**Geared servo motor with holding brake**

**Who and why**
- Packaging plants that run and repair their own indexing tables and feeders.
- They need a compact AC servo motor with gearbox, brake and absolute position feedback. A failed motor should come off without disturbing the gearbox on the machine.

**Performance**
- 400 W at 3000 rpm motor speed; reduction 1/5, within 2%
- Output: 5 N·m continuous, 15 N·m peak, up to 800 rpm; output parts must bear 19 N·m
- Shaft load: 330 N radial at mid-shaft with 350 N axial
- Lost motion: 60 arcmin at most
- Rotor inertia with brake: 0.25 kg·cm² at most
- Position: at least 100,000 steps per motor turn, turns counted with power off
- Brake holds rated motor torque without power

**Fits**
- Flange 90 mm square, four 9 mm holes on a 100 mm circle, pilot 82 h7 × 8 mm
- Plain shaft 25 h6 × 35 mm, tip 74 mm from the mounting face, M6 end thread 12 mm deep
- Existing amplifier: 200 V class, 2.8 A continuous, 9 A peak, with a 3.6 V backup battery; motor voltage 122 V at rated load
- Brake supply: 24 V DC ±10%
- Separate plugs for power and position signals

**Limits**
- At most 240 mm behind the mounting face
- Nothing but the lead sets outside the flange's 90 mm square; neighbours sit close
- At most 5 kg

**Conditions**
- Air up to 40 °C, bolted to a metal plate of at least 250 × 250 × 12 mm
- IP44
- 15,000 hours without relubrication

**Business**
- 3,000 a year; a middle-priced product
- The maker has machining, gear cutting, winding, moulding, sheet-metal, welding and electronics shops, and buys castings, forgings, stampings, extrusions, sintered parts and standard components.

---

**What the output has to carry**

400 W at 3000 rpm is 1.27 N·m at the rotor, so I design for 1.3 N·m continuous. I set the peak at 3.8 N·m. With a ratio near 5 and 90% gear efficiency, that covers 5 and 15 N·m at the output. Before losses the peak is 19 N·m, the load for the gears and shaft.

The 330 N side load acts 56.5 mm in front of the mounting face, well outside any bearing I can fit behind the shaft end.

**Staying inside the flange's square**

An ordinary gear pair is the simplest 1/5 reducer. With a 19-tooth pinion and a 96-tooth wheel of module 0.8, its centres are 46 mm apart. A 60 mm motor would then reach 76 mm from the output axis, and the limit is 45 mm. One mesh would also carry 500 N at peak.

A planetary stage keeps everything on one axis and shares the load between three meshes. Sun 19, planets 29 and ring 77 teeth give 96/19 = 5.05. Since (19 + 77)/3 is whole, three equally spaced planets assemble.

A separate coupling between motor and gearbox would add its own length to the 213 mm behind the face, and the 240 mm limit leaves only 27 mm. The sun is therefore pressed into the rotor shaft. Four M5 screws release the motor with its sun, and the gearbox stays on the machine. On refitting, the motor's 42 mm boss enters the adapter 4 mm before the teeth meet.

**Teeth, pins and gear case**

At peak each sun mesh carries 3.8/(3 × 0.0076) = 167 N. Over the 9.6 mm of full-height tooth, contact stress is about 650 MPa, which suits case-hardened 16MnCr5. The planets run on needle bearings; each pin takes 19/(3 × 0.0192) = 330 N.

The ring gear is also the gear case: tempered 42CrMo4 tube, broached inside and painted outside. A separate ring in a housing would need another wall and another fit. Six M4 screws and a spring pin hold the case between housing and adapter.

**Holding the shaft in a short nose**

The shaft shoulder is 39 mm from the face, so the bearings must fit behind it. A 6206 and a 6006 have centres 17.5 mm apart. The front one takes 330 × 48.5/17.5 = 915 N, the rear one 585 N.

With 350 N thrust the front bearing sees about 1.2 kN equivalent load. Against a 19.5 kN rating, that is (19.5/1.2)³ = 4,300 million turns, or 120,000 hours at 594 rpm. Thrust passes through circlips and a housing shoulder; the rear bearing slides in its seat.

Housing and adapter are grey iron. An aluminium housing would open about 0.04 mm more than a 62 mm bearing over 60 K, and the press is only 0.01 mm. Both are sand cast round a single core and turned from both ends. The output shaft and carrier flange are one forging, which avoids turning a 53 mm flange down to 25 mm.

**Torque from a slim rotor**

Low inertia asks for a small diameter, so the rotor is 24 mm across with a 50 mm core. Ten poles face twelve teeth, one coil to a tooth. Coils spanning several teeth would cross at their ends and lengthen the motor; these end within 6.5 mm of the core.

Twelve coils of 62 turns at 2.8 A give 54 kA/m round the bore. With the magnets hot and a 0.9 T peak in the gap, shear is 0.933 × 54 × 0.9/√2 = 32 kPa. Over the rotor's surface that gives about 1.4 N·m before drag.

The laminations come from a progressive die. A hinge behind each slot lets the core open for layered winding and close again.

**Getting the heat out**

A phase holds about 31 m of 0.6 mm wire, or 1.9 ohm. Copper loss is 3 × 2.8² × 1.9 = 45 W cold, and 65 to 68 W at 135 to 150 °C. Resin alone would conduct this poorly and would creep under the tie screws. An aluminium tube is therefore shrunk on the core and bears metal to metal on motor flange and brake case. Its 0.08 mm grip lasts to about 150 °C.

Bakelite moulded round this assembly fills the windings and forms the outer body. Motor flange and brake case are die-cast A380; whether the volume carries two dies isn't costed yet, and machining is left to seats, grooves, joint faces and holes.

**A brake where torque is low**

On the output the brake would have to hold five times the torque. It sits behind the motor. Six springs of about 31 N press a disc between two steel plates: 2 × 185 × 0.0185 × 0.2 = 1.37 N·m, even if friction falls to 0.2. The disc slides on a square hub keyed to the rotor. The air gap is only 0.1 mm, so the spacers that set it are ground as a set.

**Position, leads and seals**

A 17-bit glass disc is glued to a hub on a taper at the rotor's tail. The disc reads alike after every full turn, so turns are counted apart. A ring magnet on the hub passes two magnetic latches on the board, a quarter turn apart; one alone could not tell the direction. The magnet gives them about 80 mT, and they switch below 5. The amplifier's battery keeps them and their counter chip alive with the power off. The encoder base is centred in the rear bearing seat, and pegs on it locate the board.

Power leads leave through a plug-in block on the body, brake leads through a clamp behind it, and the encoder cable through the cap. Power and brake share one plug. Earth has its own screw on the stator frame.

Four O-rings, a shaft seal, a cap gasket, rubber bushes and liquid sealant at the body's rear close the unit. Bearings, seals, circlips, screws, magnets and plugs are bought.

**Assembly and repair**

The rotor goes into the flange with its front bearing, seal and sun. The stator slides over it. The brake, built on the bench and screwed into its case, follows, and four long M3 screws close the motor. Rear bearing, encoder and cap go on last. The gearbox is built separately, greased and joined to the motor.

The cap gives access to the encoder; a replacement board needs its pole offset stored again.

**Check against the brief**

- 400 W within 2.8 A at 122 V: the torque estimate supports the current; the voltage needed at 3000 rpm has yet to be calculated. Both are to be tested.
- Ratio: met, 5.05, 1% off.
- Output torque: 1.3 × 5.05 × 0.9 = 5.9 N·m continuous and 17 N·m peak; to be tested at 9 A.
- Speed: 4500/5.05 = 891 rpm; to be tested.
- 19 N·m strength: teeth see 650 MPa in contact against about 1,500, pins 95 MPa in bending against over 1,000; the sun's knurled press is to be tested.
- Shaft loads: met; with both at once the front bearing sees 1.2 kN against its 19.5 kN rating.
- Lost motion: tooth thinning gives 18 arcmin; the total is to be tested.
- Inertia: about 0.2 kg·cm² estimated; to be tested.
- Position: met, 131,072 steps; the power-off turn count is to be tested, and the buyer must still be asked for the amplifier's encoder protocol.
- Brake: 1.37 N·m at the lowest friction assumed, 8% over the rated 1.27; spring tolerance and lining wear must be worked in, and springs and coil resized if they use that up; holding, and release at 21.6 V, are to be tested.
- Flange, pilot, shaft and plugs: met; 90 mm square, four 9 mm holes on 100 mm, 82 × 8 mm, 25 × 35 mm with its tip at 74 mm and M6 × 12 mm, two plugs.
- Length behind the face: met, 212.9 mm over the screw heads.
- Square: met; behind the flange the highest point is 43 mm above the axis.
- Mass: met, 4.4 kg.
- 40 °C air: winding estimated at 135 to 150 °C against 155 °C for class F; to be tested. The encoder's LED, turn sensors and counter chip are rated to 125 °C; its receiver chip has no rating set yet and needs one, and the temperature there must be worked out.
- IP44: to be tested. The nose relies on its bearing's own seal, and needs a shaft seal if that leaks.
- 15,000 hours: output bearings meet it by load; grease and seal life are to be calculated at running heat and tested.
- Motor exchange: met, four screws.
- Price: not costed; this must follow before release.

Some weak spots stay open. The skin may reach about 123 °C, too hot to touch, and there is no thermal sensor, so the amplifier must guard against overload. A hot-surface sign is glued to each side of the body, since a close neighbour may hide one. The manual must call for a guard on the machine wherever hands can reach the motor, open enough for its cooling air; that guard is part of the machine and isn't in the model. The buyer has yet to agree to it and to confirm the amplifier's overload trip. The encoder cannot see gear backlash. A moulded stator cannot be rewound and is replaced whole. The front rotor bearing sits in aluminium and loses its 0.01 mm press when hot; a circlip holds it axially, but creep of the ring must be checked, and the seat given a steel liner if the ring creeps.

design.py (build123d, millimetres) builds the pieces and their assembly, and ends with product, the parts list, where each made piece names the folder of its shop programs. Its other words: bodies: what moves as one, the first standing still; joins: how the copies of a body hold; joints: a tree, each at 0 in the pose drawn; stops: copies that meet at the end of a range; couples: gears, screws, belts and cables; springs: their two ends; cables: drawn only; order: each copy with the way it comes from, and how far; show: about six seconds of the product at work; stands: false if it is held, hung or bolted down; mounted: what a wall, door or bench holds; in_place: wound, tied or threaded where it sits; carries: the load of its use; yearly: how many are made in a year; spec: the ratings, loads, sizes and flows of such a product; drives: what moves each axis; tools: tool points with their payload. Part 1 of 3:

FILE: design.py
"""Geared AC servo motor, 400 W, with holding brake, absolute encoder and a 19/96 planetary reducer.

Pieces on the main axis are drawn about Z, with z = 0 at the mounting face, +Z toward the shaft end and +Y up.
Sizes that end in _Z, _FRONT or _BACK are stations along that axis; angles count from +X, so 90 is the top.
"""
import math

from build123d import *


# Metric screws
TAP_DRILL = {2.5: 2.05, 3: 2.5, 4: 3.3, 5: 4.2, 6: 5}
PITCH = {2.5: 0.45, 3: 0.5, 4: 0.7, 5: 0.8, 6: 1}
CLEAR = {2.5: 2.9, 3: 3.4, 4: 4.3, 5: 5.8}
LEAD_IN = 0.5  # chamfer on bores, spigots and shaft ends
PRESS = 0.03  # interference of a press fit
SLIP = 0.04  # clearance of a register, off the spigot

# Bearings: bore, outside, width, inner ring's outside
NOSE_BEARING = (30, 62, 16, 39)  # 6206, sealed
CARRIER_BEARING = (30, 55, 13, 38)  # 6006
FRONT_BEARING = (15, 32, 9, 20.4)  # 6002
REAR_BEARING = (10, 26, 8, 15.1)  # 6000
JOURNAL_PRESS, SEAT_PRESS, SEAT_PLAY = 0.005, 0.01, 0.015  # k5 on the shafts; M7 for the bearing that locates a shaft, G6 for the one that floats
OUTPUT_JOURNAL_D, FRONT_JOURNAL_D, REAR_JOURNAL_D = (bearing[0] + JOURNAL_PRESS for bearing in (NOSE_BEARING, FRONT_BEARING, REAR_BEARING))
NOSE_SEAT_D, FRONT_SEAT_D = (bearing[1] - SEAT_PRESS for bearing in (NOSE_BEARING, FRONT_BEARING))
CARRIER_SEAT_D, REAR_SEAT_D = (bearing[1] + SEAT_PLAY for bearing in (CARRIER_BEARING, REAR_BEARING))

# O-rings, all squeezed 20%
CORD, ORING_GROOVE_W, ORING_GROOVE_H = 1.5, 2, 1.2
SPIGOT_ORING_BORE, ADAPTER_ORING_BORE = 39.5, 62.5
CASE_ORING_BORE, CASE_CORD, CASE_GLAND_DEPTH = 64, 1, 0.8  # on the ring gear's face, between its teeth and its screws
CASE_GLAND_D = CASE_ORING_BORE + 2 * CASE_CORD

# Circlips DIN 471 and 472: groove diameter, groove width, thickness, lug height, back width, plier hole, gap
NOSE_CLIP = (65, 2.15, 2, 7.3, 5.5, 2.5, 8.1)
OUTPUT_CLIP = (28.6, 1.6, 1.5, 5, 3.5, 2, 4.2)
FLANGE_CLIP = (33.7, 1.3, 1.2, 5.4, 3.2, 2.5, 6.6)
ROTOR_CLIP = (14.3, 1.1, 1, 3.6, 2.2, 1.7, 3.3)

# Output housing: 90 flange, four 9 holes on a 100 circle, pilot 82 h7
FLANGE_W, FLANGE_CORNER_D, FLANGE_BACK = 90, 114, -10
MOUNT_PCD, MOUNT_HOLE, MOUNT_SINK_D = 100, 9, 9.8
PILOT_D, PILOT_FRONT = 82, 8
NOSE_ROOT_D, NOSE_TIP_D, NOSE_FRONT = 73.5, 71, 38
NOSE_FILLET, NOSE_EDGE = 3, 1.5
NOSE_BEARING_FRONT = 33.5
NOSE_BEARING_BACK = NOSE_BEARING_FRONT - NOSE_BEARING[2]
AXIS_HEIGHT = FLANGE_W / 2

# Output shaft: end 25 h6 x 35 with an M6 hole
SHAFT_D, SHAFT_FRONT, SHAFT_SHOULDER_Z = 25, 74, 39
END_THREAD, END_THREAD_L, END_DRILL_L, END_SINK_D = 6, 12, 15, 7.5
CARRIER_D, CARRIER_BACK, CARRIER_FRONT = 53, -6, 1
COLLAR_D, COLLAR_FRONT = 36, 1.5
CENTRE_HOLE_D = 5
SPACER_L, SPACER_BORE = NOSE_BEARING_BACK - COLLAR_FRONT - CARRIER_BEARING[2], NOSE_BEARING[0] + 0.1

# Planetary stage
MODULE, SUN_TEETH, PLANET_TEETH, RING_TEETH, PLANETS = 0.8, 19, 29, 77, 3
PRESSURE_ANGLE, BACKLASH = 20, 0.05  # off each tooth: 18 arcmin at the output
RATIO = (SUN_TEETH + RING_TEETH) / SUN_TEETH
PLANET_R = MODULE * (SUN_TEETH + PLANET_TEETH) / 2
PLANET_ANGLES = [k * 360 / PLANETS for k in range(PLANETS)]
PLANET_W, PLANET_PLAY = 11, 0.1
NEEDLE_D, NEEDLE_W, NEEDLE_WALL, NEEDLE, NEEDLES = 12, 10, 0.5, 1.5, 15  # HK0810
NEEDLE_SEAT_D = NEEDLE_D - 0.02  # an N6 seat and an h6 pin leave the needles their play
SHIM_D, SHIM_T = 14, 0.5
PIN_D, PIN_SEAT_D, PIN_SINK_D, PIN_FRONT_L = 8, 6, 6.6, 6.5
PIN_L = PLANET_W + 2 * (PLANET_PLAY + SHIM_T)  # between the shoulders that flange and plate stop on
PLANET_MIDDLE, PLATE_FRONT = CARRIER_BACK - PIN_L / 2, CARRIER_BACK - PIN_L
PLANET_BACK = PLANET_MIDDLE - PLANET_W / 2
PLATE_T, PLATE_BORE = 3, 19
SUN_FRONT, SUN_BACK, SUN_NECK_D, SUN_NOSE_D, SUN_LEAD_IN = PLANET_BACK + PLANET_W, -18.5, 12, 12, 30  # the last in degrees
STEM_D, STEM_L, STEM_PRESS, KNURL_L, KNURL_PRESS = 8, 12, 0.02, 4.5, 0.08  # the ground end centres the sun, the hard knurl cuts into the shaft

# Gear case, which is the ring gear
CASE_D, CASE_BACK = 80, -22.5
RING_D = CASE_D - 2 * SLIP
CASE_FRONT = -5.5  # in the housing's recess
REGISTER_D, REGISTER_L = 65, 4
ADAPTER_ORING_Z = -20.7
CASE_PCD, CASE_SCREWS, CASE_SCREW, CASE_SCREW_L = 72, 6, 4, 30
CASE_ANGLES = [k * 360 / CASE_SCREWS for k in range(CASE_SCREWS)]
CASE_THREAD_L, CASE_DRILL_L = 9, 11
DOWEL_D, DOWEL_L, DOWEL_ANGLE, DOWEL_DEPTH = 4, 30, 270, 9

# Adapter
ADAPTER_DISC_BACK, ADAPTER_SQUARE_FRONT, ADAPTER_BACK = -28, -46, -53.5
WAIST_D, WAIST_FILLET, ADAPTER_CORNER, NOTCH_D = 56, 3, 4, 8
ADAPTER_BORE, ADAPTER_ROOM_D, ADAPTER_ROOM_BACK, ADAPTER_RECESS = 42.1, 56, -22.5, 3.5

# Motor flange: 60 frame, four 5.8 holes on a 70 circle, pilot 50 h7 x 3
FRAME_W, MOTOR_FLANGE_BACK, MOTOR_FLANGE_CORNER = 60, -60.5, 5
MOTOR_PCD, MOTOR_SCREW, MOTOR_SCREW_L = 70, 5, 14
MOTOR_PILOT_D, MOTOR_PILOT_FRONT = 50, -50.5
BOSS_D, BOSS_FRONT, BOSS_ORING_Z = ADAPTER_BORE - 0.1, -35, -46  # centres the motor 4 before the teeth meet
RECESS_D, RECESS_Z, LIP_D = 52, -57.5, 27
SEAL, SEAL_BACK = (14, 35, 7), -42.5  # DIN 3760
FRONT_BEARING_FRONT = -46.5
FRONT_BEARING_BACK = FRONT_BEARING_FRONT - FRONT_BEARING[2]

# Section of body, brake case and cap: a square with its corners relieved for the motor screws
TOP_HALF_W, SIDE_HALF_H, RELIEF_CORNER = 19.7, 17, (20.3, 20.7)
SECTION_EDGE, SECTION_FILLET = 1, 3
BODY_BACK, BODY_DRAFT = -134, 0.5
BODY_PLAY, POTTING_COVER = 0.1, 1.5
TIE_AT, TIE_SCREW, TIE_L, TIE_SEAT_Z, TIE_BORE = (15.4, 25.7), 3, 110, -165.5, 6
NECK_W, TEE_W, TEE_TOP, TEE_BOTTOM = 16, 19, 28, 26.6  # slot for the lead block's foot

# Stator: 12 teeth with 62 turns each, four in series to a phase, give 1.3 N m within 2.8 A when they run 100 K warm
SLOTS, SHEET_T, SHEETS = 12, 0.5, 100
CORE_D, CORE_BORE, CORE_FRONT = 53, 24.7, -66.5
CORE_L = SHEETS * SHEET_T
CORE_BACK = CORE_FRONT - CORE_L
TOOTH_W, SLOT_MOUTH, SHOE_R, SLOT_INNER_R, SLOT_OUTER_R = 3.5, 2, 13.1, 13.5, 23.5
JOINT_GAP, HINGE_W, RELIEF_D = 0.02, 0.5, 0.6
RELIEF_R, JOINT_ANGLES = (CORE_D - RELIEF_D) / 2 - HINGE_W, [(k + 0.5) * 360 / SLOTS for k in range(SLOTS)]
LINER_T, LINER_PROUD = 0.18, 2
INSULATOR_D, INSULATOR_H, INSULATOR_W, GUARD_T, GUARD_H, GUARD_W = 49.5, 6.5, 8, 0.9, 4.2, 4.8
WIRE_D, TAIL_R, TAIL_SPAN, END_BULGE = 0.65, 16.3, 3.2, 0.2  # over the enamel; laid in layers, the turns fill 73% of their room
COIL_BOARD_D, COIL_BOARD_T, COIL_BOARD_BORE, TAIL_HOLE = 50, 1.2, 28, 0.8
TERMINAL_D, TERMINAL_L, TERMINAL_HOLE, TERMINAL_Y = 1.2, 8, 1.3, 19.5  # the pins' soldered ends stand 1 clear of the end turns
POTTING_FRONT = CORE_FRONT + INSULATOR_H
COIL_BOARD_FRONT = CORE_BACK - INSULATOR_H
POTTING_BACK = COIL_BOARD_FRONT - COIL_BOARD_T
COVER_BACK = POTTING_BACK - POTTING_COVER

# Stator frame: takes the core's heat to the flange, earths it, and bears the tie screws' load
SHELL_D, SHELL_SHRINK, SHELL_SHOULDER_D, SHELL_RING_BORE = 55.5, 0.08, 50.5, 37  # the shrink fit holds to 150 C
SHELL_LIP_BORE, SHELL_LIP_L, SHELL_NOTCH_W, SHELL_NOTCH_Z = 50, 2, 22, -121.5
KEY_HOLE_D, KEY_HOLE_Z, KEY_HOLES = 3.5, -63.5, 4  # the resin flows through these
EARTH_R, EARTH_ANGLE, EARTH_TURN, EARTH_SCREW, EARTH_SCREW_L, EARTH_THREAD_L, EARTH_DRILL_L = 21.5, 350, 110, 3, 6, 5.8, 6.8
EARTH_TERMINAL_T, EARTH_WASHER = 0.75, (3.2, 6, 0.4)
EARTH_SEAT_Z = BODY_BACK - EARTH_WASHER[2]

# Rotor: ten poles to twelve slots cog 0.4% of the rated torque
POLES, YOKE_D, MAGNET_D, MAGNET_RINGS, GLUE = 10, 18.5, 23.6, 2, 0.05
MAGNET_L = CORE_L / MAGNET_RINGS
ROTOR_D, SLEEVE_T = 24, 0.15
END_RING_SEAT_D, END_RING_W, END_RING_PRESS = 17, 3, 0.05  # aluminium loses 0.015 of its grip when hot
ROTOR_FRONT, SEAL_LAND_BACK = -23.5, SEAL_BACK - 1
STEM_DRILL_L = STEM_L + 2
ROTOR_WAIST_D, ROTOR_WAIST_FRONT = 14, CORE_BACK - END_RING_W - 1
BRAKE_SEAT_D, BRAKE_HUB_FRONT, BRAKE_HUB_L, ROTOR_TAIL_D = 12, -133, 10, 11.9
BRAKE_HUB_BACK = BRAKE_HUB_FRONT - BRAKE_HUB_L
KEY_W, KEY_L, KEY_SHAFT_DEPTH, KEY_HUB_DEPTH = 4, 8, 2.5, 1.8  # DIN 6885
KEY_Z = BRAKE_HUB_FRONT - BRAKE_HUB_L / 2
REAR_BEARING_FRONT = -166  # it floats 1 either way
STUB_D, STUB_TAPER, STUB_FRONT, ROTOR_BACK = 8, 0.1, -177, -184  # 1:10
FLAT_Y, FLAT_FRONT = 4.2, -174.5  # clocks the encoder's hub
STUB_SCREW, STUB_SCREW_L, STUB_THREAD_L, STUB_DRILL_L = 3, 12, 7, 9

# Brake case
BRAKE_CASE_BACK, BRAKE_CASE_DRAFT = -170.5, 0.8
BRAKE_ROOM_D, BRAKE_FLOOR_Z, BRAKE_ROOM_CORNER = 53, -165, 1
REAR_HUB_D, REAR_HUB_BACK = 32, -177.5
WAVE_D, WAVE_BORE, WAVE_T, WAVE_H = 25.6, 21.4, 0.3, 1.4
WAVE_BACK = REAR_BEARING_FRONT - REAR_BEARING[2] - WAVE_H
POCKET_PCD, POCKET_W, POCKET_DEPTH, POCKET_ARC = 43, 7.5, 2.5, (25, 45, 68)
LUG_W, LUG_TOP, LUG_BACK, LUG_FRONT, LUG_EDGE, LUG_BLEND = 24, 38, -148.5, -143.5, 2, 0.8
CLAMP_L, CLAMP_EDGE, CLAMP_SCREW, CLAMP_SCREW_L, CLAMP_SCREW_AT = 6, 0.6, 2.5, 10, (8.5, 34)
PAD_Y = 30  # milled land under the clamp
BUSH_D, BUSH_BORE, BUSH_BOTTOM, BUSH_HOLE = 5.5, 3.2, BRAKE_ROOM_D / 2, 4.8
BUSH_L = LUG_TOP + 0.5 - BUSH_BOTTOM

# Brake: six springs of 30 N hold 1.3 N m down to a friction of 0.2; at 21.6 V the hot coil lifts them across a gap of 0.22
BRAKE_PCD, BRAKE_SCREW, BRAKE_SCREW_L, BRAKE_ANGLES = 46.5, 3, 16, (30, 150, 270)
YOKE_SCREW_L, YOKE_HEAD_D, YOKE_SINK_D, YOKE_THREAD_L = 12, 6.72, 6.8, 7.5
BRAKE_PLATE_D, BRAKE_PLATE_BORE, ARMATURE_BORE = 52.6, 28, 16
FIXED_PLATE_T, DISC_T, ARMATURE_T, AIR_GAP, BRAKE_YOKE_L = 2.3, 3, 3.8, 0.1, 17.5
POLE_Z = BRAKE_FLOOR_Z + BRAKE_YOKE_L
ARMATURE_BACK = POLE_Z + AIR_GAP
DISC_BACK = ARMATURE_BACK + ARMATURE_T
FIXED_PLATE_BACK = DISC_BACK + DISC_T
DISC_D, LINING_BORE, LINING_STEP, DISC_BOSS_D, DISC_BOSS_L = 40.5, 33.5, 0.3, 26, 6
SQUARE_W, SQUARE_TURNED_D, SQUARE_CORNER, SQUARE_PLAY, SQUARE_NOSE_D, SQUARE_NOSE_L = 17, 21, 3, 0.1, 15, 2
BRAKE_YOKE_BORE, COIL_POCKET_INNER_D, COIL_POCKET_OUTER_D, COIL_POCKET_L = 14, 28, 39.5, 14
LEAD_SLOT_W, LEAD_SLOT_L, LEAD_SLOT_ANGLE = 5, 7, 90
SLEEVE_D, SLEEVE_BORE, SLEEVE_NOTCH, SLEEVE_SEAT_D, SLEEVE_SEAT_Z = 5, 3.2, 5.3, 5.1, POLE_Z - 1.5
SLEEVE_L = FIXED_PLATE_BACK - SLEEVE_SEAT_Z
SPRINGS, SPRING_D, SPRING_WIRE, SPRING_COILS, SPRING_FITTED, SPRING_FREE, SPRING_POCKET = 6, 4.2, 0.8, 11, 13, 16.2, 4.5
SPRING_ANGLES = [k * 360 / SPRINGS for k in range(SPRINGS)]

# Power lead block
BLOCK_W, BLOCK_TOP, BLOCK_BOTTOM, BLOCK_FRONT, BLOCK_WALL, BLOCK_EDGE = 18, 42, 31.5, -122.5, 1.5, 0.6
LEAD_Z, LEAD_D, LEAD_PITCH = -128.2, 2.2, 3.6
LEAD_X = [(k - 1.5) * LEAD_PITCH for k in range(4)]  # V, W, U, earth
BLOCK_BACK, BLOCK_FLOOR_Y = 2 * LEAD_Z - BLOCK_FRONT, BLOCK_BOTTOM + BLOCK_WALL
POCKET_WIDE, POCKET_LONG = BLOCK_W - 2 * BLOCK_WALL + 0.4, BLOCK_FRONT - BLOCK_BACK - 2 * BLOCK_WALL
BLOCK_HOLE_D, BLOCK_HOLE_PITCH, BLOCK_HOLE_Y, BAND_W, BAND_DEPTH = 1.4, 6, 39.9, 16.4, 0.3
WINDOW_W, WINDOW_BOTTOM, WINDOW_TOP = 2.6, 36.5, 37.8
FOOT_PLAY, LEAD_HOLE, COMB_BOTTOM, COMB_TOP, COMB_FIN = 0.2, 2.3, TERMINAL_Y - 1.6, 27.5, 0.9
CONTACT_D, CONTACT_L, CONTACT_FRONT = 2.6, 5, COVER_BACK - 0.5
LID_TOP, LID_T, LID_PLAY, TAB_W, TAB_T, BARB = 41.6, 0.9, 0.15, 2.2, 0.6, 0.45
COLLAR_TUBE_D, COLLAR_TOP, GROMMET_HOLE, GROMMET_SQUEEZE = 3.8, 43, 1.9, 0.3
GROMMET_FOOT_H, GROMMET_RIB_W = 2.8, 4.2  # the rubber has room to bulge, and the lid's tabs room to spring

# Encoder
ENCODER_PCD, ENCODER_SCREW, ENCODER_SCREW_L, ENCODER_ANGLES = 41, 2.5, 25, (0, 120, 240)
BASE_D, BASE_WALL, BASE_FLOOR_FRONT, BASE_BACK, BASE_BORE, COLUMN_D = 44, 2, -178, -189, 15, 6.5
BASE_NOSE_D = REAR_BEARING[1] - SLIP
PEG_R, PEG_ANGLES, PEG_D, PEG_L, PEG_HOLE = 20.9, (30, 210), 1.5, 2, 1.55
CODE_DISC_D, CODE_DISC_BORE, CODE_DISC_T, CODE_DISC_FRONT, CODE_DISC_PLAY = 33, 14, 1, -186, 0.1
ENCODER_HUB_D, ENCODER_FLANGE_D, ENCODER_FLANGE_T, ENCODER_HUB_FRONT, ENCODER_HUB_BACK = 13, 20, 1.5, STUB_FRONT - 0.5, -190.5
DOG_Y, DOG_FRONT = FLAT_Y + 0.05, FLAT_FRONT - 0.5
TURN_MAGNET = (12, 8, 3)
TURN_SENSOR, TURN_SENSOR_R, TURN_SENSOR_ANGLES = (2.4, 2.9, 1.1), 9, (0, 90)  # a quarter turn apart, they also tell the direction
TURN_COUNTER, TURN_COUNTER_AT = (4, 4, 0.9), (0, -12)
TRACK_R, LED_ANGLE, LED_D, LED_L, LED_LEAD_R, LED_LEAD_SPAN = 14, 180, 3.5, 4, 18.5, 2
ENCODER_BOARD_D, ENCODER_BOARD_BORE, ENCODER_BOARD_T, ENCODER_BOARD_HOLE = 48, 14, 1.6, 2.7
ENCODER_BOARD_BACK = BASE_BACK - ENCODER_BOARD_T
SOCKET_Y, SOCKET_PINS, SOCKET_PITCH, SOCKET_H, SOCKET_PLUG_H = 14, 8, 1.25, 4.2, 5.8  # JST GH

# Encoder cap
GASKET_T, GASKET_GAP, GASKET_PROUD, GASKET_BORE, STOP_D = 2, 1.6, 0.4, 51, 5.2
CAP_FRONT = BRAKE_CASE_BACK - GASKET_GAP
CAP_BACK, CAP_WALL, CAP_DRAFT, CAP_RIM_L = -210.5, 2, 1, 1.5
CAP_SCREW_AT, CAP_SCREW, CAP_SCREW_L, CAP_SEAT_Z, CAP_SEAT_R, CAP_POST_R = (26, 13.5), 3, 45, -208.2, 4.2, 4
CAP_WASHER = (3.2, 7, 0.5)
CAP_THREAD_L, CAP_DRILL_L, CAP_HOLE, CAP_PINS_MEET_Z = 8, 10, 3.2, -184
OUTLET_W, OUTLET_TOP, OUTLET_FOOT_FRONT, OUTLET_TOP_FRONT = 26, 38, -193, -196
CABLE_D, CABLE_Z, CABLE_SLOT, TONGUE_PROUD = 7.2, -202.5, 7.4, 0.4
OUTLET_POCKET_W, OUTLET_POCKET_FRONT, OUTLET_POCKET_BOTTOM, OUTLET_POCKET_TOP, SQUEEZE = 10.8, -197, 26.5, 36.2, 0.5
OUTLET_SCREW_AT, OUTLET_SCREW, OUTLET_SCREW_L, OUTLET_PILOT, OUTLET_PILOT_L = (8.4, 32.4), 2.9, 9.5, 2.1, 10
CLAMP_PLATE_W, CLAMP_PLATE_T, CLAMP_PLATE_BOTTOM, CLAMP_PLATE_TOP = 22.6, 2, 25.5, 36.6
CLAMP_SEAT_Z, CLAMP_PLAY = CAP_BACK + CLAMP_PLATE_T, 0.15  # the plate lies flush in the cap's end

# Labels, drawn without their print
LABEL_T, LABEL_L, LABEL_H, LABEL_Z = 0.1, 28, 25, -79.5
CASE_LABEL_ARC, CASE_LABEL_W = 90, 11
WARNING_W, WARNING_H, WARNING_Z = 25, 21.7, -112  # one on each side, as a neighbour may hide the other

# Leads outside the motor
SHEATH_D, BRAKE_WIRE_D, SIGNAL_WIRE_D = 7, 1.5, 0.9
POWER_PLUG, SIGNAL_PLUG = (13.8, 9.6, 20), (14, 14, 24)  # wide, high, long

UP = (Align.CENTER, Align.CENTER, Align.MIN)
DOWN = (Align.CENTER, Align.CENTER, Align.MAX)


def R(radius):
    """Marks a profile's corner as rounded."""
    return radius


def C(size):
    """Marks a profile's corner as chamfered."""
    return -size


def corners(points):
    """The vertices (a, b, None) of a profile with its corners broken; an arc ends at (a, b, (its centre, its middle))."""
    out = []
    for before, here, after in zip(points[-1:] + points[:-1], points, points[1:] + points[:1]):
        p, size = Vector(*here[:2]), here[2] if len(here) > 2 else 0
        if not size:
            out.append((p.X, p.Y, None))
            continue
        u, v = (Vector(*before[:2]) - p).normalized(), (Vector(*after[:2]) - p).normalized()
        half = math.acos(u.dot(v)) / 2
        leg = size / math.tan(half) if size > 0 else -size
        centre = p + (u + v).normalized() * (size / math.sin(half))
        middle = centre - (u + v).normalized() * size
        arc = ((centre.X, centre.Y), (middle.X, middle.Y)) if size > 0 else None
        out += [((p + u * leg).X, (p + u * leg).Y, None), ((p + v * leg).X, (p + v * leg).Y, arc)]
    return out


def outline(points, plane=Plane.XY):
    """A sketch through points (a, b), (a, b, R(...)) or (a, b, C(...))."""
    path = corners(points)
    with BuildSketch(plane, mode=Mode.PRIVATE) as sketch:
        with BuildLine():
            for start, end in zip(path[-1:] + path[:-1], path):
                if end[2]:
                    ThreePointArc(start[:2], end[2][1], end[:2])
                elif math.dist(start[:2], end[:2]) > 1e-6:
                    Line(start[:2], end[:2])
        make_face()
    return sketch.sketch


def half_section(points):
    """The sketch of a turned piece, from points (diameter, z) or (diameter, z, corner)."""
    return outline([(d / 2, *rest) for d, *rest in points], Plane.XZ)


def ring_section(bore, outside, back, front, edge=0):
    return half_section([(bore, back, C(edge)), (outside, back, C(edge)), (outside, front, C(edge)), (bore, front, C(edge))])


def at(z):
    return Plane.XY.offset(z)


def polar(radius, angle):
    return radius * math.cos(math.radians(angle)), radius * math.sin(math.radians(angle))


def on_circle(diameter, angles):
    return [polar(diameter / 2, a) for a in angles]


def four(x, y):
    return [(x, y), (-x, y), (-x, -y), (x, -y)]


def pair(x, y):
    return [(x, y), (-x, y)]


def slope(degrees):
    return math.tan(math.radians(degrees))


MOUNT_HOLES = on_circle(MOUNT_PCD, range(45, 360, 90))
MOTOR_HOLES = on_circle(MOTOR_PCD, range(45, 360, 90))
CASE_HOLES = on_circle(CASE_PCD, CASE_ANGLES)
DOWEL_AT = polar(CASE_PCD / 2, DOWEL_ANGLE)
PIN_HOLES = on_circle(2 * PLANET_R, PLANET_ANGLES)
BRAKE_HOLES = on_circle(BRAKE_PCD, BRAKE_ANGLES)
SPRING_HOLES = on_circle(BRAKE_PCD, SPRING_ANGLES)
EARTH_AT = polar(EARTH_R, EARTH_ANGLE)
TERMINALS_AT = [(x, TERMINAL_Y) for x in LEAD_X[:3]]  # V, W, U
ENCODER_HOLES = on_circle(ENCODER_PCD, ENCODER_ANGLES)
TIE_HOLES, CAP_HOLES = four(*TIE_AT), four(*CAP_SCREW_AT)
TOOTH_ANGLES = [k * 360 / SLOTS for k in range(SLOTS)]
PEG_HOLES = on_circle(2 * PEG_R, PEG_ANGLES)


def tapped_hole(size, thread, drill):
    """A blind tapped hole below z = 0: the thread at its major diameter, then the tap drill."""
    with BuildPart(mode=Mode.PRIVATE) as hole:
        Cylinder(size / 2, thread, align=DOWN)
        Cylinder(TAP_DRILL[size] / 2, drill, align=DOWN)
    return hole.part


def flank(teeth, inner, outer, thickness, steps=4):
    """Points (radius, angle from the tooth's middle) up one involute flank."""
    pitch = MODULE * teeth / 2
    base = pitch * math.cos(math.radians(PRESSURE_ANGLE))
    involute = lambda r: math.sqrt(max((r / base) ** 2 - 1, 0)) - math.acos(min(base / r, 1))
    radii = [inner + (outer - inner) * k / steps for k in range(steps + 1)]
    return [(r, math.degrees(thickness / 2 / pitch + involute(pitch) - involute(r))) for r in radii]


def gear_flank(teeth, internal=False):
    """For a ring gear, the flank is that of its gaps."""
    pitch, half_pitch = MODULE * teeth / 2, math.pi * MODULE / 2
    if internal:
        return flank(teeth, pitch - MODULE, pitch + 1.25 * MODULE, half_pitch + BACKLASH)
    return flank(teeth, pitch - 1.25 * MODULE, pitch + MODULE, half_pitch - BACKLASH)


def gear_outline(teeth, z, internal=False):
    """A spur gear's sketch, with a tooth (a ring gear's gap) on +X."""
    side, step = gear_flank(teeth, internal), 360 / teeth
    (root, root_angle), (tip, tip_angle) = side[0], side[-1]
    edges = []
    for a in (k * step for k in range(teeth)):
        edges += [
            Edge.make_spline([Vector(*polar(r, a - t)) for r, t in side]),
            Edge.make_three_point_arc(polar(tip, a - tip_angle), polar(tip, a), polar(tip, a + tip_angle)),
            Edge.make_spline([Vector(*polar(r, a + t)) for r, t in reversed(side)]),
            Edge.make_three_point_arc(polar(root, a + root_angle), polar(root, a + step / 2), polar(root, a + step - root_angle)),
        ]
    return at(z) * Face(Wire(edges))


def frame_corners(grow=0):
    """The corners of the motor's outer section, about that much larger all round."""
    half, (x, y) = FRAME_W / 2 + grow, RELIEF_CORNER
    quarter = [(half, SIDE_HALF_H + grow, R(SECTION_EDGE + grow)), (x + grow, y + grow, R(SECTION_FILLET - grow)), (TOP_HALF_W + grow, half, R(SECTION_EDGE + grow))]
    upper = quarter + [(-x, y, r) for x, y, r in reversed(quarter)]
    return upper + [(-x, -y, r) for x, y, r in upper]


def frame_section(z, grow=0):
    return outline(frame_corners(grow), at(z))


def cored_holes(holes, diameter, station, *ends):
    """Holes that core pins form: narrowest at the station, and opening by their draft toward each end."""
    with BuildPart(mode=Mode.PRIVATE) as pins:
        for end in ends:
            with BuildSketch(at(station)), Locations(*holes):
                Circle(diameter / 2)
            extrude(amount=end - station, taper=-0.6)
    return pins.part


# ---------------------------------------------------------------- Reducer

def make_output_housing():
    gland, (groove, width) = CASE_FRONT + CASE_GLAND_DEPTH, NOSE_CLIP[:2]
    with BuildPart() as housing:
        with BuildSketch(at(FLANGE_BACK)):
            Rectangle(FLANGE_W, FLANGE_W)
            Circle(FLANGE_CORNER_D / 2, mode=Mode.INTERSECT)
        extrude(amount=-FLANGE_BACK)
        revolve(half_section([
            (0, 0), (PILOT_D, 0), (PILOT_D, PILOT_FRONT, C(LEAD_IN)), (NOSE_ROOT_D, PILOT_FRONT, R(NOSE_FILLET)),
            (NOSE_TIP_D, NOSE_FRONT, R(NOSE_EDGE)), (0, NOSE_FRONT)]), Axis.Z)
        revolve(half_section([  # recess for the gear case, gland for its O-ring, bearing seats and circlip groove
            (0, FLANGE_BACK), (CASE_D + 2 * LEAD_IN, FLANGE_BACK), (CASE_D, FLANGE_BACK + LEAD_IN), (CASE_D, CASE_FRONT),
            (CASE_GLAND_D, CASE_FRONT), (CASE_GLAND_D, gland), (CARRIER_SEAT_D, gland, C(LEAD_IN)), (CARRIER_SEAT_D, NOSE_BEARING_BACK),
            (NOSE_SEAT_D, NOSE_BEARING_BACK), (NOSE_SEAT_D, NOSE_BEARING_FRONT), (groove, NOSE_BEARING_FRONT),
            (groove, NOSE_BEARING_FRONT + width), (NOSE_SEAT_D, NOSE_BEARING_FRONT + width),
            (NOSE_SEAT_D, NOSE_FRONT - LEAD_IN), (NOSE_SEAT_D + 2 * LEAD_IN, NOSE_FRONT), (0, NOSE_FRONT)]), Axis.Z, mode=Mode.SUBTRACT)
        with Locations(at(0)), Locations(*MOUNT_HOLES):
            CounterSinkHole(MOUNT_HOLE / 2, MOUNT_SINK_D / 2, -FLANGE_BACK, 90)
        with Locations(*[Location((x, y, CASE_FRONT), (180, 0, 0)) for x, y in CASE_HOLES]):
            add(tapped_hole(CASE_SCREW, CASE_THREAD_L, CASE_DRILL_L), mode=Mode.SUBTRACT)
        with Locations((*DOWEL_AT, CASE_FRONT)):
            Cylinder(DOWEL_D / 2, DOWEL_DEPTH, align=UP, mode=Mode.SUBTRACT)
    return housing.part


def make_output_shaft():
    seat, (groove, width) = OUTPUT_JOURNAL_D, OUTPUT_CLIP[:2]
    sink = (END_SINK_D - END_THREAD) / 2
    with BuildPart() as shaft:
        revolve(half_section([
            (0, CARRIER_BACK + CENTRE_HOLE_D / 2), (CENTRE_HOLE_D, CARRIER_BACK), (CARRIER_D, CARRIER_BACK, C(LEAD_IN)),
            (CARRIER_D, CARRIER_FRONT, C(LEAD_IN)), (COLLAR_D, CARRIER_FRONT), (COLLAR_D, COLLAR_FRONT), (seat, COLLAR_FRONT),
            (seat, NOSE_BEARING_FRONT), (groove, NOSE_BEARING_FRONT), (groove, NOSE_BEARING_FRONT + width), (seat, NOSE_BEARING_FRONT + width),
            (seat, SHAFT_SHOULDER_Z, C(LEAD_IN)), (SHAFT_D, SHAFT_SHOULDER_Z, R(0.8)), (SHAFT_D, SHAFT_FRONT, C(1)),
            (END_SINK_D, SHAFT_FRONT), (END_THREAD, SHAFT_FRONT - sink), (0, SHAFT_FRONT - sink)]), Axis.Z)
        with Locations((0, 0, SHAFT_FRONT)):
            add(tapped_hole(END_THREAD, END_THREAD_L, END_DRILL_L), mode=Mode.SUBTRACT)
        with Locations(*[Location((x, y, CARRIER_BACK), (180, 0, 0)) for x, y in PIN_HOLES]):
            CounterSinkHole(PIN_SEAT_D / 2, PIN_SINK_D / 2, COLLAR_FRONT - CARRIER_BACK, 90)
    return shaft.part


def make_bearing_spacer():
    with BuildPart() as spacer:
        revolve(half_section([(SPACER_BORE, 0), (COLLAR_D, 0), (COLLAR_D, SPACER_L, C(0.3)), (SPACER_BORE, SPACER_L, C(0.3))]), Axis.Z)
    return spacer.part


def make_ring_gear():
    bore, shoulder = MODULE * (RING_TEETH - 2), CASE_BACK + REGISTER_L
    with BuildPart() as ring:
        revolve(half_section([
            (REGISTER_D, CASE_BACK, C(LEAD_IN)), (RING_D, CASE_BACK, C(0.3)), (RING_D, CASE_FRONT, C(LEAD_IN)),
            (bore - 1, CASE_FRONT), (bore - 1, shoulder), (REGISTER_D, shoulder)]), Axis.Z)
        extrude(gear_outline(RING_TEETH, CASE_BACK, internal=True), CASE_FRONT - CASE_BACK, dir=(0, 0, 1), mode=Mode.SUBTRACT)
        with Locations(at(CASE_FRONT)):
            with Locations(*CASE_HOLES):
                Hole(CLEAR[CASE_SCREW] / 2)
            with Locations(DOWEL_AT):
                Hole(DOWEL_D / 2)
    return ring.part


def make_planet_gear():
    with BuildPart() as planet:
        extrude(gear_outline(PLANET_TEETH, 0), PLANET_W, dir=(0, 0, 1))
        revolve(half_section([(0, 0), (NEEDLE_SEAT_D + 0.6, 0), (NEEDLE_SEAT_D, 0.3), (NEEDLE_SEAT_D, PLANET_W - 0.3), (NEEDLE_SEAT_D + 0.6, PLANET_W), (0, PLANET_W)]), Axis.Z, mode=Mode.SUBTRACT)
    return planet.part


def make_planet_pin():
    """Its rear shoulder lies at z = 0."""
    end, back, front = PIN_SEAT_D + PRESS, 0.1 - PLATE_T, PIN_L + PIN_FRONT_L
    with BuildPart() as pin:
        revolve(half_section([
            (0, back), (end, back, C(0.3)), (end, 0), (PIN_D, 0, C(0.3)), (PIN_D, PIN_L), (end, PIN_L), (end, front, C(LEAD_IN)), (0, front)]), Axis.Z)
    return pin.part


def make_carrier_plate():
    with BuildPart() as plate:
        with BuildSketch():
            Circle(CARRIER_D / 2)
            Circle(PLATE_BORE / 2, mode=Mode.SUBTRACT)
        extrude(amount=PLATE_T)
        with Locations(at(PLATE_T)), Locations(*PIN_HOLES):
            CounterSinkHole(PIN_SEAT_D / 2, PIN_SINK_D / 2, counter_sink_angle=90)
    return plate.part


def sun_nose(diameter):
    """The point (diameter, z) on the cone that leads the sun between the planets' tips."""
    return diameter, SUN_FRONT - (diameter - SUN_NOSE_D) / 2 * slope(SUN_LEAD_IN)


def make_sun_gear():
    outside, stem, knurl = MODULE * (SUN_TEETH + 2) + 1, STEM_D + STEM_PRESS, STEM_D + KNURL_PRESS
    with BuildPart() as sun:
        extrude(gear_outline(SUN_TEETH, SUN_BACK), SUN_FRONT - SUN_BACK, dir=(0, 0, 1))
        revolve(half_section([(outside, SUN_FRONT), sun_nose(SUN_NOSE_D), sun_nose(outside)]), Axis.Z, mode=Mode.SUBTRACT)
        revolve(half_section([  # the straight knurl's ribs aren't drawn
            (0, ROTOR_FRONT - STEM_L), (stem, ROTOR_FRONT - STEM_L, C(LEAD_IN)), (stem, ROTOR_FRONT - KNURL_L), (knurl, ROTOR_FRONT - KNURL_L),
            (knurl, ROTOR_FRONT, R(LEAD_IN)), (SUN_NECK_D, ROTOR_FRONT), (SUN_NECK_D, SUN_BACK), (0, SUN_BACK)]), Axis.Z)
    return sun.part


def make_adapter():
    spigot, floor = REGISTER_D - SLIP, REGISTER_D - 2 * ORING_GROOVE_H
    near, far = ADAPTER_ORING_Z - ORING_GROOVE_W / 2, ADAPTER_ORING_Z + ORING_GROOVE_W / 2
    front, recess = CASE_BACK + REGISTER_L - 0.2, ADAPTER_BACK + ADAPTER_RECESS
    with BuildPart() as adapter:
        with BuildSketch(at(ADAPTER_BACK)):
            RectangleRounded(FRAME_W, FRAME_W, ADAPTER_CORNER)
            with Locations(*CASE_HOLES):
                Circle(NOTCH_D / 2, mode=Mode.SUBTRACT)  # the case screws and their key pass here
        extrude(amount=ADAPTER_SQUARE_FRONT - ADAPTER_BACK)
        revolve(half_section([
            (0, ADAPTER_BACK), (WAIST_D, ADAPTER_BACK), (WAIST_D, ADAPTER_DISC_BACK, R(WAIST_FILLET)), (CASE_D, ADAPTER_DISC_BACK, C(LEAD_IN)),
            (CASE_D, CASE_BACK, C(0.3)), (spigot, CASE_BACK), (spigot, near), (floor, near), (floor, far), (spigot, far),
            (spigot, front, C(0.3)), (0, front)]), Axis.Z)
        blend = (FRAME_W - WAIST_D) / 2 - 0.3
        revolve(half_section([
            (WAIST_D - 2, ADAPTER_SQUARE_FRONT), (FRAME_W, ADAPTER_SQUARE_FRONT - 1), (FRAME_W - 0.6, ADAPTER_SQUARE_FRONT),
            (WAIST_D, ADAPTER_SQUARE_FRONT, R(blend)), (WAIST_D, ADAPTER_SQUARE_FRONT + 3), (WAIST_D - 2, ADAPTER_SQUARE_FRONT + 3)]), Axis.Z)
        revolve(half_section([  # recess for the motor's pilot, and room for the carrier
            (0, ADAPTER_BACK), (MOTOR_PILOT_D + 2 * LEAD_IN, ADAPTER_BACK), (MOTOR_PILOT_D, ADAPTER_BACK + LEAD_IN), (MOTOR_PILOT_D, recess),
            (ADAPTER_BORE, recess, C(0.8)), (ADAPTER_BORE, ADAPTER_ROOM_BACK), (ADAPTER_ROOM_D, ADAPTER_ROOM_BACK), (ADAPTER_ROOM_D, front), (0, front)]), Axis.Z, mode=Mode.SUBTRACT)
        with Locations(at(CASE_BACK)):
            with Locations(*CASE_HOLES):
                Cylinder(CLEAR[CASE_SCREW] / 2, CASE_BACK - ADAPTER_DISC_BACK, align=DOWN, mode=Mode.SUBTRACT)
            with Locations(DOWEL_AT):
                Cylinder(DOWEL_D / 2, CASE_BACK - ADAPTER_DISC_BACK, align=DOWN, mode=Mode.SUBTRACT)
        with Locations(at(ADAPTER_BACK)), Locations(*MOTOR_HOLES):
            Cylinder(MOTOR_SCREW / 2, ADAPTER_SQUARE_FRONT - ADAPTER_BACK, align=UP, mode=Mode.SUBTRACT)
    return adapter.part


# ---------------------------------------------------------------- Motor

def motor_flange_plate(stock=0):
    """The die-cast square plate, with that much stock on each face."""
    with BuildPart(mode=Mode.PRIVATE) as plate:
        with BuildSketch(at(MOTOR_FLANGE_BACK - stock)):
            RectangleRounded(FRAME_W, FRAME_W, MOTOR_FLANGE_CORNER)
        extrude(amount=ADAPTER_BACK - MOTOR_FLANGE_BACK + 2 * stock, taper=2)
    return plate.part


def make_motor_flange():
    seat, pilot, (groove, width) = FRONT_SEAT_D, MOTOR_PILOT_D - SLIP, FLANGE_CLIP[:2]
    with BuildPart() as flange:
        add(motor_flange_plate())
        revolve(half_section([
            (0, ADAPTER_BACK), (pilot, ADAPTER_BACK), (pilot, MOTOR_PILOT_FRONT, C(LEAD_IN)), (BOSS_D, MOTOR_PILOT_FRONT), (BOSS_D, BOSS_FRONT, C(1)), (0, BOSS_FRONT)]), Axis.Z)
        revolve(ring_section(ADAPTER_BORE - 2 * ORING_GROOVE_H, BOSS_D + 1, BOSS_ORING_Z - ORING_GROOVE_W / 2, BOSS_ORING_Z + ORING_GROOVE_W / 2), Axis.Z, mode=Mode.SUBTRACT)
        revolve(half_section([  # recess for the body, bearing seat, circlip groove and seal bore
            (0, MOTOR_FLANGE_BACK), (RECESS_D + 2 * LEAD_IN, MOTOR_FLANGE_BACK), (RECESS_D, MOTOR_FLANGE_BACK + LEAD_IN), (RECESS_D, RECESS_Z), (LIP_D, RECESS_Z),
            (LIP_D, FRONT_BEARING_BACK), (seat, FRONT_BEARING_BACK), (seat, FRONT_BEARING_FRONT),
            (groove, FRONT_BEARING_FRONT), (groove, FRONT_BEARING_FRONT + width), (seat, FRONT_BEARING_FRONT + width),
            (seat, SEAL_BACK, C(LEAD_IN)), (SEAL[1], SEAL_BACK), (SEAL[1], BOSS_FRONT - LEAD_IN), (SEAL[1] + 2 * LEAD_IN, BOSS_FRONT), (0, BOSS_FRONT)]), Axis.Z, mode=Mode.SUBTRACT)
        with Locations(at(ADAPTER_BACK)):
            with Locations(*MOTOR_HOLES):
                Hole(CLEAR[MOTOR_SCREW] / 2)
            with Locations(*TIE_HOLES):
                Hole(TIE_SCREW / 2)
    return flange.part


def half_slot(inset=0):
    """The half of a stator slot that lies beside the tooth on +X, from the slot's middle round to its middle again; two halves share one inset there."""
    inner, outer, side = SLOT_INNER_R + inset, SLOT_OUTER_R - inset, TOOTH_W / 2 + inset
    rise, off = slope(180 / SLOTS), inset / 2 / math.cos(math.pi / SLOTS)
    return [(inner, inner * rise - off), (inner, side), (outer, side), (outer, outer * rise - off)]


def other_half(points):
    """The mirror images of points, beside the next tooth."""
    return [polar(math.hypot(x, y), 360 / SLOTS - math.degrees(math.atan2(y, x))) for x, y in reversed(points)]


def slot_outline():
    """A stator slot with its mouth, which runs out into the bore."""
    mouth = [polar(r, 180 / SLOTS - math.degrees(math.asin(SLOT_MOUTH / 2 / r))) for r in (CORE_BORE / 2 - 0.7, SHOE_R)]
    half = mouth + half_slot()[1:]
    return half + other_half(half)[1:]


def make_lamination():
    """Twelve teeth on hinges: behind each slot the yoke is cut through to a relief hole."""
    with BuildPart() as sheet:
        with BuildSketch():
            Circle(CORE_D / 2)
            Circle(CORE_BORE / 2, mode=Mode.SUBTRACT)
            with PolarLocations(0, SLOTS):
                add(outline(slot_outline()), mode=Mode.SUBTRACT)
            with PolarLocations(RELIEF_R, SLOTS, JOINT_ANGLES[0]):
                Circle(RELIEF_D / 2, mode=Mode.SUBTRACT)
                Rectangle(RELIEF_R - SLOT_OUTER_R, JOINT_GAP, align=(Align.MAX, Align.CENTER), mode=Mode.SUBTRACT)
        extrude(amount=SHEET_T)
    return sheet.part


def make_slot_liner():
    """Folded round both coil sides and between them; it stands proud of the core's ends, and z = 0 is its own end."""
    cell = half_slot(LINER_T)
    with BuildPart() as liner:
        with BuildSketch():
            add(outline(half_slot() + other_half(half_slot())[1:-1]))
            add([outline(cell), outline(other_half(cell))], mode=Mode.SUBTRACT)
        extrude(amount=CORE_L + 2 * LINER_PROUD, dir=(0, 0, 1))
    return liner.part


def make_end_insulator():
    """Lies at z = 0 on the end of the tooth on +X, between the ends of two liners."""
    half = TOOTH_W / 2
    with BuildPart() as insulator:
        saddle = outline([(-half, 0), (half, 0), (half, LINER_PROUD, R(1)), (-half, LINER_PROUD, R(1))], Plane.YZ.offset(SLOT_INNER_R - GUARD_T / 2))
        extrude(saddle, SLOT_OUTER_R - SLOT_INNER_R + GUARD_T, dir=(1, 0, 0))
        with BuildSketch():  # the wall that carries the coil board
            Circle(INSULATOR_D / 2)
            with Locations((SLOT_OUTER_R, 0)):
                Rectangle(INSULATOR_W, INSULATOR_W, align=(Align.MIN, Align.CENTER), mode=Mode.INTERSECT)
        extrude(amount=INSULATOR_H, taper=0.5)
        with BuildSketch(), Locations((SLOT_INNER_R - GUARD_T / 2, 0)):  # the guard that keeps the coil out of the bore
            Rectangle(GUARD_T, GUARD_W)
        extrude(amount=GUARD_H, taper=0.5)
    return insulator.part


def make_stator_coil():
    """Wound round the tooth on +X; its two ends run back into the coil board."""
    inner, (_, side), _, outer = half_slot(LINER_T)
    long, middle = CORE_L + 2 * LINER_PROUD, (CORE_FRONT + CORE_BACK) / 2
    with BuildPart() as coil:
        for r, reach in (inner, outer):
            with BuildSketch(Plane.YZ.offset(r)), Locations((0, middle)):
                RectangleRounded(2 * reach, long + 2 * (reach - side + END_BULGE), reach - side)
        loft(ruled=True)
        with Locations((SLOT_INNER_R, 0, middle)):
            Box(2 * SLOT_OUTER_R, 2 * side, long, mode=Mode.SUBTRACT)
        with Locations(*[(TAIL_R, way * TAIL_SPAN / 2, POTTING_BACK) for way in (-1, 1)]):
            Cylinder(WIRE_D / 2, CORE_BACK - LINER_PROUD - POTTING_BACK - 0.5, align=UP)
    return coil.part


def tail_holes():
    """Where each coil's two ends pass the coil board."""
    turn = math.degrees(math.atan2(TAIL_SPAN / 2, TAIL_R))
    return [polar(math.hypot(TAIL_R, TAIL_SPAN / 2), a + side * turn) for a in TOOTH_ANGLES for side in (-1, 1)]


def terminal_holes():
    """V, W and U on the coil board."""
    return [(-x, y) for x, y in TERMINALS_AT]


def make_coil_board():
    """Its top side, at +Z, faces the brake; seen from there, X runs the other way."""
    with BuildPart() as board:
        with BuildSketch():
            Circle(COIL_BOARD_D / 2)
            Circle(COIL_BOARD_BORE / 2, mode=Mode.SUBTRACT)
            with Locations(*tail_holes()):
                Circle(TAIL_HOLE / 2, mode=Mode.SUBTRACT)
            with Locations(*terminal_holes()):
                Circle(TERMINAL_HOLE / 2, mode=Mode.SUBTRACT)
        extrude(amount=COIL_BOARD_T)
    return board.part


def frame_tube(edge=0):
    """The stator frame with its notch for the lead block and its holes for the resin."""
    bore, lip, back = CORE_D - SHELL_SHRINK, BRAKE_ROOM_D - SLIP, BODY_BACK - SHELL_LIP_L
    with BuildPart(mode=Mode.PRIVATE) as tube:
        revolve(half_section([
            (SHELL_LIP_BORE, back), (lip, back, C(LEAD_IN)), (lip, BODY_BACK), (SHELL_D, BODY_BACK), (SHELL_D, MOTOR_FLANGE_BACK), (bore, MOTOR_FLANGE_BACK, C(edge)),
            (bore, CORE_BACK), (SHELL_SHOULDER_D, CORE_BACK), (SHELL_SHOULDER_D, COVER_BACK), (SHELL_RING_BORE, COVER_BACK), (SHELL_RING_BORE, BODY_BACK), (SHELL_LIP_BORE, BODY_BACK)]), Axis.Z)
        with Locations((0, 0, SHELL_NOTCH_Z)):
            Box(SHELL_NOTCH_W, SHELL_D, SHELL_NOTCH_Z - back, align=(Align.CENTER, Align.MIN, Align.MAX), mode=Mode.SUBTRACT)
        with Locations(at(KEY_HOLE_Z)), PolarLocations(0, KEY_HOLES):
            Cylinder(KEY_HOLE_D / 2, SHELL_D, rotation=(0, 90, 0), align=UP, mode=Mode.SUBTRACT)
    return tube.part


def make_stator_frame():
    with BuildPart() as frame:
        add(frame_tube(edge=0.3))
        with Locations(Location((*EARTH_AT, BODY_BACK), (180, 0, 0))):
            add(tapped_hole(EARTH_SCREW, EARTH_THREAD_L, EARTH_DRILL_L), mode=Mode.SUBTRACT)
    return frame.part


def wound_stator():
    """The room that frame, core, coils, board and pins take in the body's mould. The resin shuts the slot mouths; between the coils it is left undrawn"""
    with BuildPart(mode=Mode.PRIVATE) as room:
        add(frame_tube())
        revolve(half_section([
            (CORE_BORE, POTTING_BACK), (SHELL_SHOULDER_D, POTTING_BACK), (SHELL_SHOULDER_D, CORE_BACK), (CORE_D, CORE_BACK), (CORE_D, CORE_FRONT),
            (COIL_BOARD_D, CORE_FRONT), (COIL_BOARD_D, POTTING_FRONT), (CORE_BORE, POTTING_FRONT)]), Axis.Z)
        with BuildSketch(at(POTTING_BACK)):
            with PolarLocations(CORE_BORE / 2, SLOTS, JOINT_ANGLES[0]):
                Rectangle(2 * SLOT_MOUTH, SLOT_MOUTH)
            RegularPolygon(SLOT_INNER_R, SLOTS, major_radius=False, rotation=JOINT_ANGLES[0], mode=Mode.INTERSECT)
        extrude(amount=POTTING_FRONT - POTTING_BACK, mode=Mode.SUBTRACT)
        with Locations(at(COIL_BOARD_FRONT)), Locations(*TERMINALS_AT):
            Cylinder(TERMINAL_D / 2, TERMINAL_L, align=DOWN)
    return room.part

def body_rear_room():
    """The room in the frame's rear ring, and the T-slot in which the three terminal pins stand."""
    top = FRAME_W / 2 + 1
    half = [(TEE_W / 2, 0), (TEE_W / 2, TEE_TOP), (NECK_W / 2, TEE_TOP), (NECK_W / 2, top)]
    with BuildPart(mode=Mode.PRIVATE) as room:
        extrude(outline(half + [(-x, y) for x, y in reversed(half)], at(COVER_BACK)), COVER_BACK - BODY_BACK, dir=(0, 0, -1), taper=-0.5)
        with Locations(at(COVER_BACK)):
            Cylinder(SHELL_RING_BORE / 2, COVER_BACK - BODY_BACK, align=DOWN)
    return room.part


def make_motor_body(stock=0):
    """With that much stock round the nose that centres it in the flange."""
    nose, front, gland = RECESS_D - BODY_PLAY + 2 * stock, RECESS_Z - BODY_PLAY, SPIGOT_ORING_BORE + CORD
    with BuildPart() as body:
        extrude(frame_section(BODY_BACK), MOTOR_FLANGE_BACK - BODY_BACK, dir=(0, 0, 1), taper=BODY_DRAFT)
        revolve(half_section([(0, MOTOR_FLANGE_BACK), (nose, MOTOR_FLANGE_BACK), (nose, front, C(LEAD_IN + stock)), (0, front)]), Axis.Z)
        revolve(ring_section(gland - ORING_GROOVE_W, gland + ORING_GROOVE_W, RECESS_Z - ORING_GROOVE_H, RECESS_Z), Axis.Z, mode=Mode.SUBTRACT)
        Hole(CORE_BORE / 2, -BODY_BACK)
        add([wound_stator(), body_rear_room()], mode=Mode.SUBTRACT)
        with Locations(at(MOTOR_FLANGE_BACK)), Locations(*TIE_HOLES):
            Hole(CLEAR[TIE_SCREW] / 2)
    return body.part


def over_block(y):
    """A plane across the leads at that height over the axis, with its normal up."""
    return Plane((0, y, LEAD_Z), x_dir=(1, 0, 0), z_dir=(0, 1, 0))


def lead_pocket():
    """The lead block's pocket, and the four holes through its floor."""
    with BuildPart(mode=Mode.PRIVATE) as pocket:
        with BuildSketch(over_block(BLOCK_TOP)):
            RectangleRounded(POCKET_WIDE, POCKET_LONG, 0.5)
        extrude(amount=BLOCK_FLOOR_Y - BLOCK_TOP, taper=0.5)
        with BuildSketch(over_block(BLOCK_FLOOR_Y)), Locations(*[(x, 0) for x in LEAD_X]):
            Circle(LEAD_HOLE / 2)
        extrude(amount=TEE_BOTTOM - BLOCK_FLOOR_Y)
    return pocket.part


def make_lead_block():
    """The motor's power plug: its foot slides into the body's T-slot, and its comb carries the three contacts on to the pins."""
    box, neck, tee, seat = BLOCK_W / 2 + 0.1, NECK_W / 2 - FOOT_PLAY, TEE_W / 2 - FOOT_PLAY, FRAME_W / 2
    comb = LEAD_X[2] + (LEAD_PITCH + COMB_FIN) / 2
    head = [(neck, seat), (neck, BLOCK_BOTTOM), (box, BLOCK_BOTTOM), (box, BLOCK_TOP, C(BLOCK_EDGE))]
    foot = [(tee, TEE_BOTTOM), (tee, TEE_TOP - FOOT_PLAY), (neck, TEE_TOP - FOOT_PLAY), (neck, BLOCK_BOTTOM)]
    with BuildPart() as block:
        extrude(outline(head + [(-x, *rest) for x, *rest in reversed(head)], at(BLOCK_BACK)), BLOCK_FRONT - BLOCK_BACK, dir=(0, 0, 1), taper=0.5)
        section = foot + [(-x, y) for x, y in reversed(foot)] + [(-neck, TEE_BOTTOM), (-neck, COMB_BOTTOM), (comb, COMB_BOTTOM), (comb, TEE_BOTTOM)]
        extrude(outline(section, at(BLOCK_BACK)), COVER_BACK - FOOT_PLAY - BLOCK_BACK, dir=(0, 0, 1), taper=0.5)
        with BuildSketch(at(CONTACT_FRONT - CONTACT_L - FOOT_PLAY)), Locations(*[(x, COMB_TOP) for x in LEAD_X[:3]]):  # a pull on a lead ends at its bay's roof
            Rectangle(LEAD_PITCH - COMB_FIN, COMB_TOP, align=(Align.CENTER, Align.MAX))
        extrude(amount=CONTACT_L + 1, mode=Mode.SUBTRACT)
        add(lead_pocket(), mode=Mode.SUBTRACT)
        with Locations((0, WINDOW_TOP, BLOCK_FRONT)):
            Box(BAND_W, BLOCK_TOP - WINDOW_TOP, BAND_DEPTH, align=(Align.CENTER, Align.MIN, Align.MAX), mode=Mode.SUBTRACT)
        with Locations((0, BLOCK_HOLE_Y, BLOCK_FRONT)), GridLocations(BLOCK_HOLE_PITCH, 0, 3, 1):
            Hole(BLOCK_HOLE_D / 2, 2 * BLOCK_WALL)
        with Locations((0, WINDOW_TOP, LEAD_Z)), GridLocations(BLOCK_HOLE_PITCH, 0, 3, 1):  # the lid snaps into these windows; the grommet seals below them
            Box(WINDOW_W, WINDOW_TOP - WINDOW_BOTTOM, BLOCK_W, align=(Align.CENTER, Align.MAX, Align.CENTER), mode=Mode.SUBTRACT)
    return block.part


def make_lead_grommet():
    """Stands on the pocket's floor at z = 0. The pocket squeezes its foot on to the leads, and the lid holds it down by its rib."""
    with BuildPart() as grommet:
        with BuildSketch():
            RectangleRounded(POCKET_WIDE + 2 * GROMMET_SQUEEZE, POCKET_LONG + 2 * GROMMET_SQUEEZE, 1)
        extrude(amount=GROMMET_FOOT_H)
        with BuildSketch():
            RectangleRounded(POCKET_WIDE, GROMMET_RIB_W, 1)
        extrude(amount=LID_TOP - LID_T - BLOCK_FLOOR_Y)
        with Locations(*[(x, 0) for x in LEAD_X]):
            Hole(GROMMET_HOLE / 2, COLLAR_TOP)
    return grommet.part


def make_lead_lid():
    """Its underside lies at z = 0; six barbed tabs hang from its long edges, and a collar guides each lead."""
    edge, catch, tip = POCKET_LONG / 2 - LID_PLAY, WINDOW_TOP - LID_TOP + LID_T, WINDOW_BOTTOM + 0.1 - LID_TOP + LID_T
    tab = [(edge, 0), (edge - TAB_T, 0), (edge - TAB_T, tip), (edge, tip), (edge + BARB, catch - 0.2), (edge + BARB, catch), (edge, catch)]
    with BuildPart() as lid:
        for x in (-BLOCK_HOLE_PITCH, 0, BLOCK_HOLE_PITCH):
            for side in (-1, 1):
                extrude(outline([(side * y, z) for y, z in tab], Plane.YZ.offset(x)), TAB_W / 2, both=True)
        with BuildSketch():
            RectangleRounded(POCKET_WIDE - 2 * LID_PLAY, 2 * edge, 0.4)
        extrude(amount=LID_T)
        with Locations(*[(x, 0) for x in LEAD_X]):
            Cylinder(COLLAR_TUBE_D / 2, COLLAR_TOP - LID_TOP + LID_T, align=UP)
            Hole(LEAD_HOLE / 2)
    return lid.part


def stub_point(z):
    """The point (diameter, z) on the taper that carries the encoder's hub."""
    return STUB_D - STUB_TAPER * (STUB_FRONT - z), z
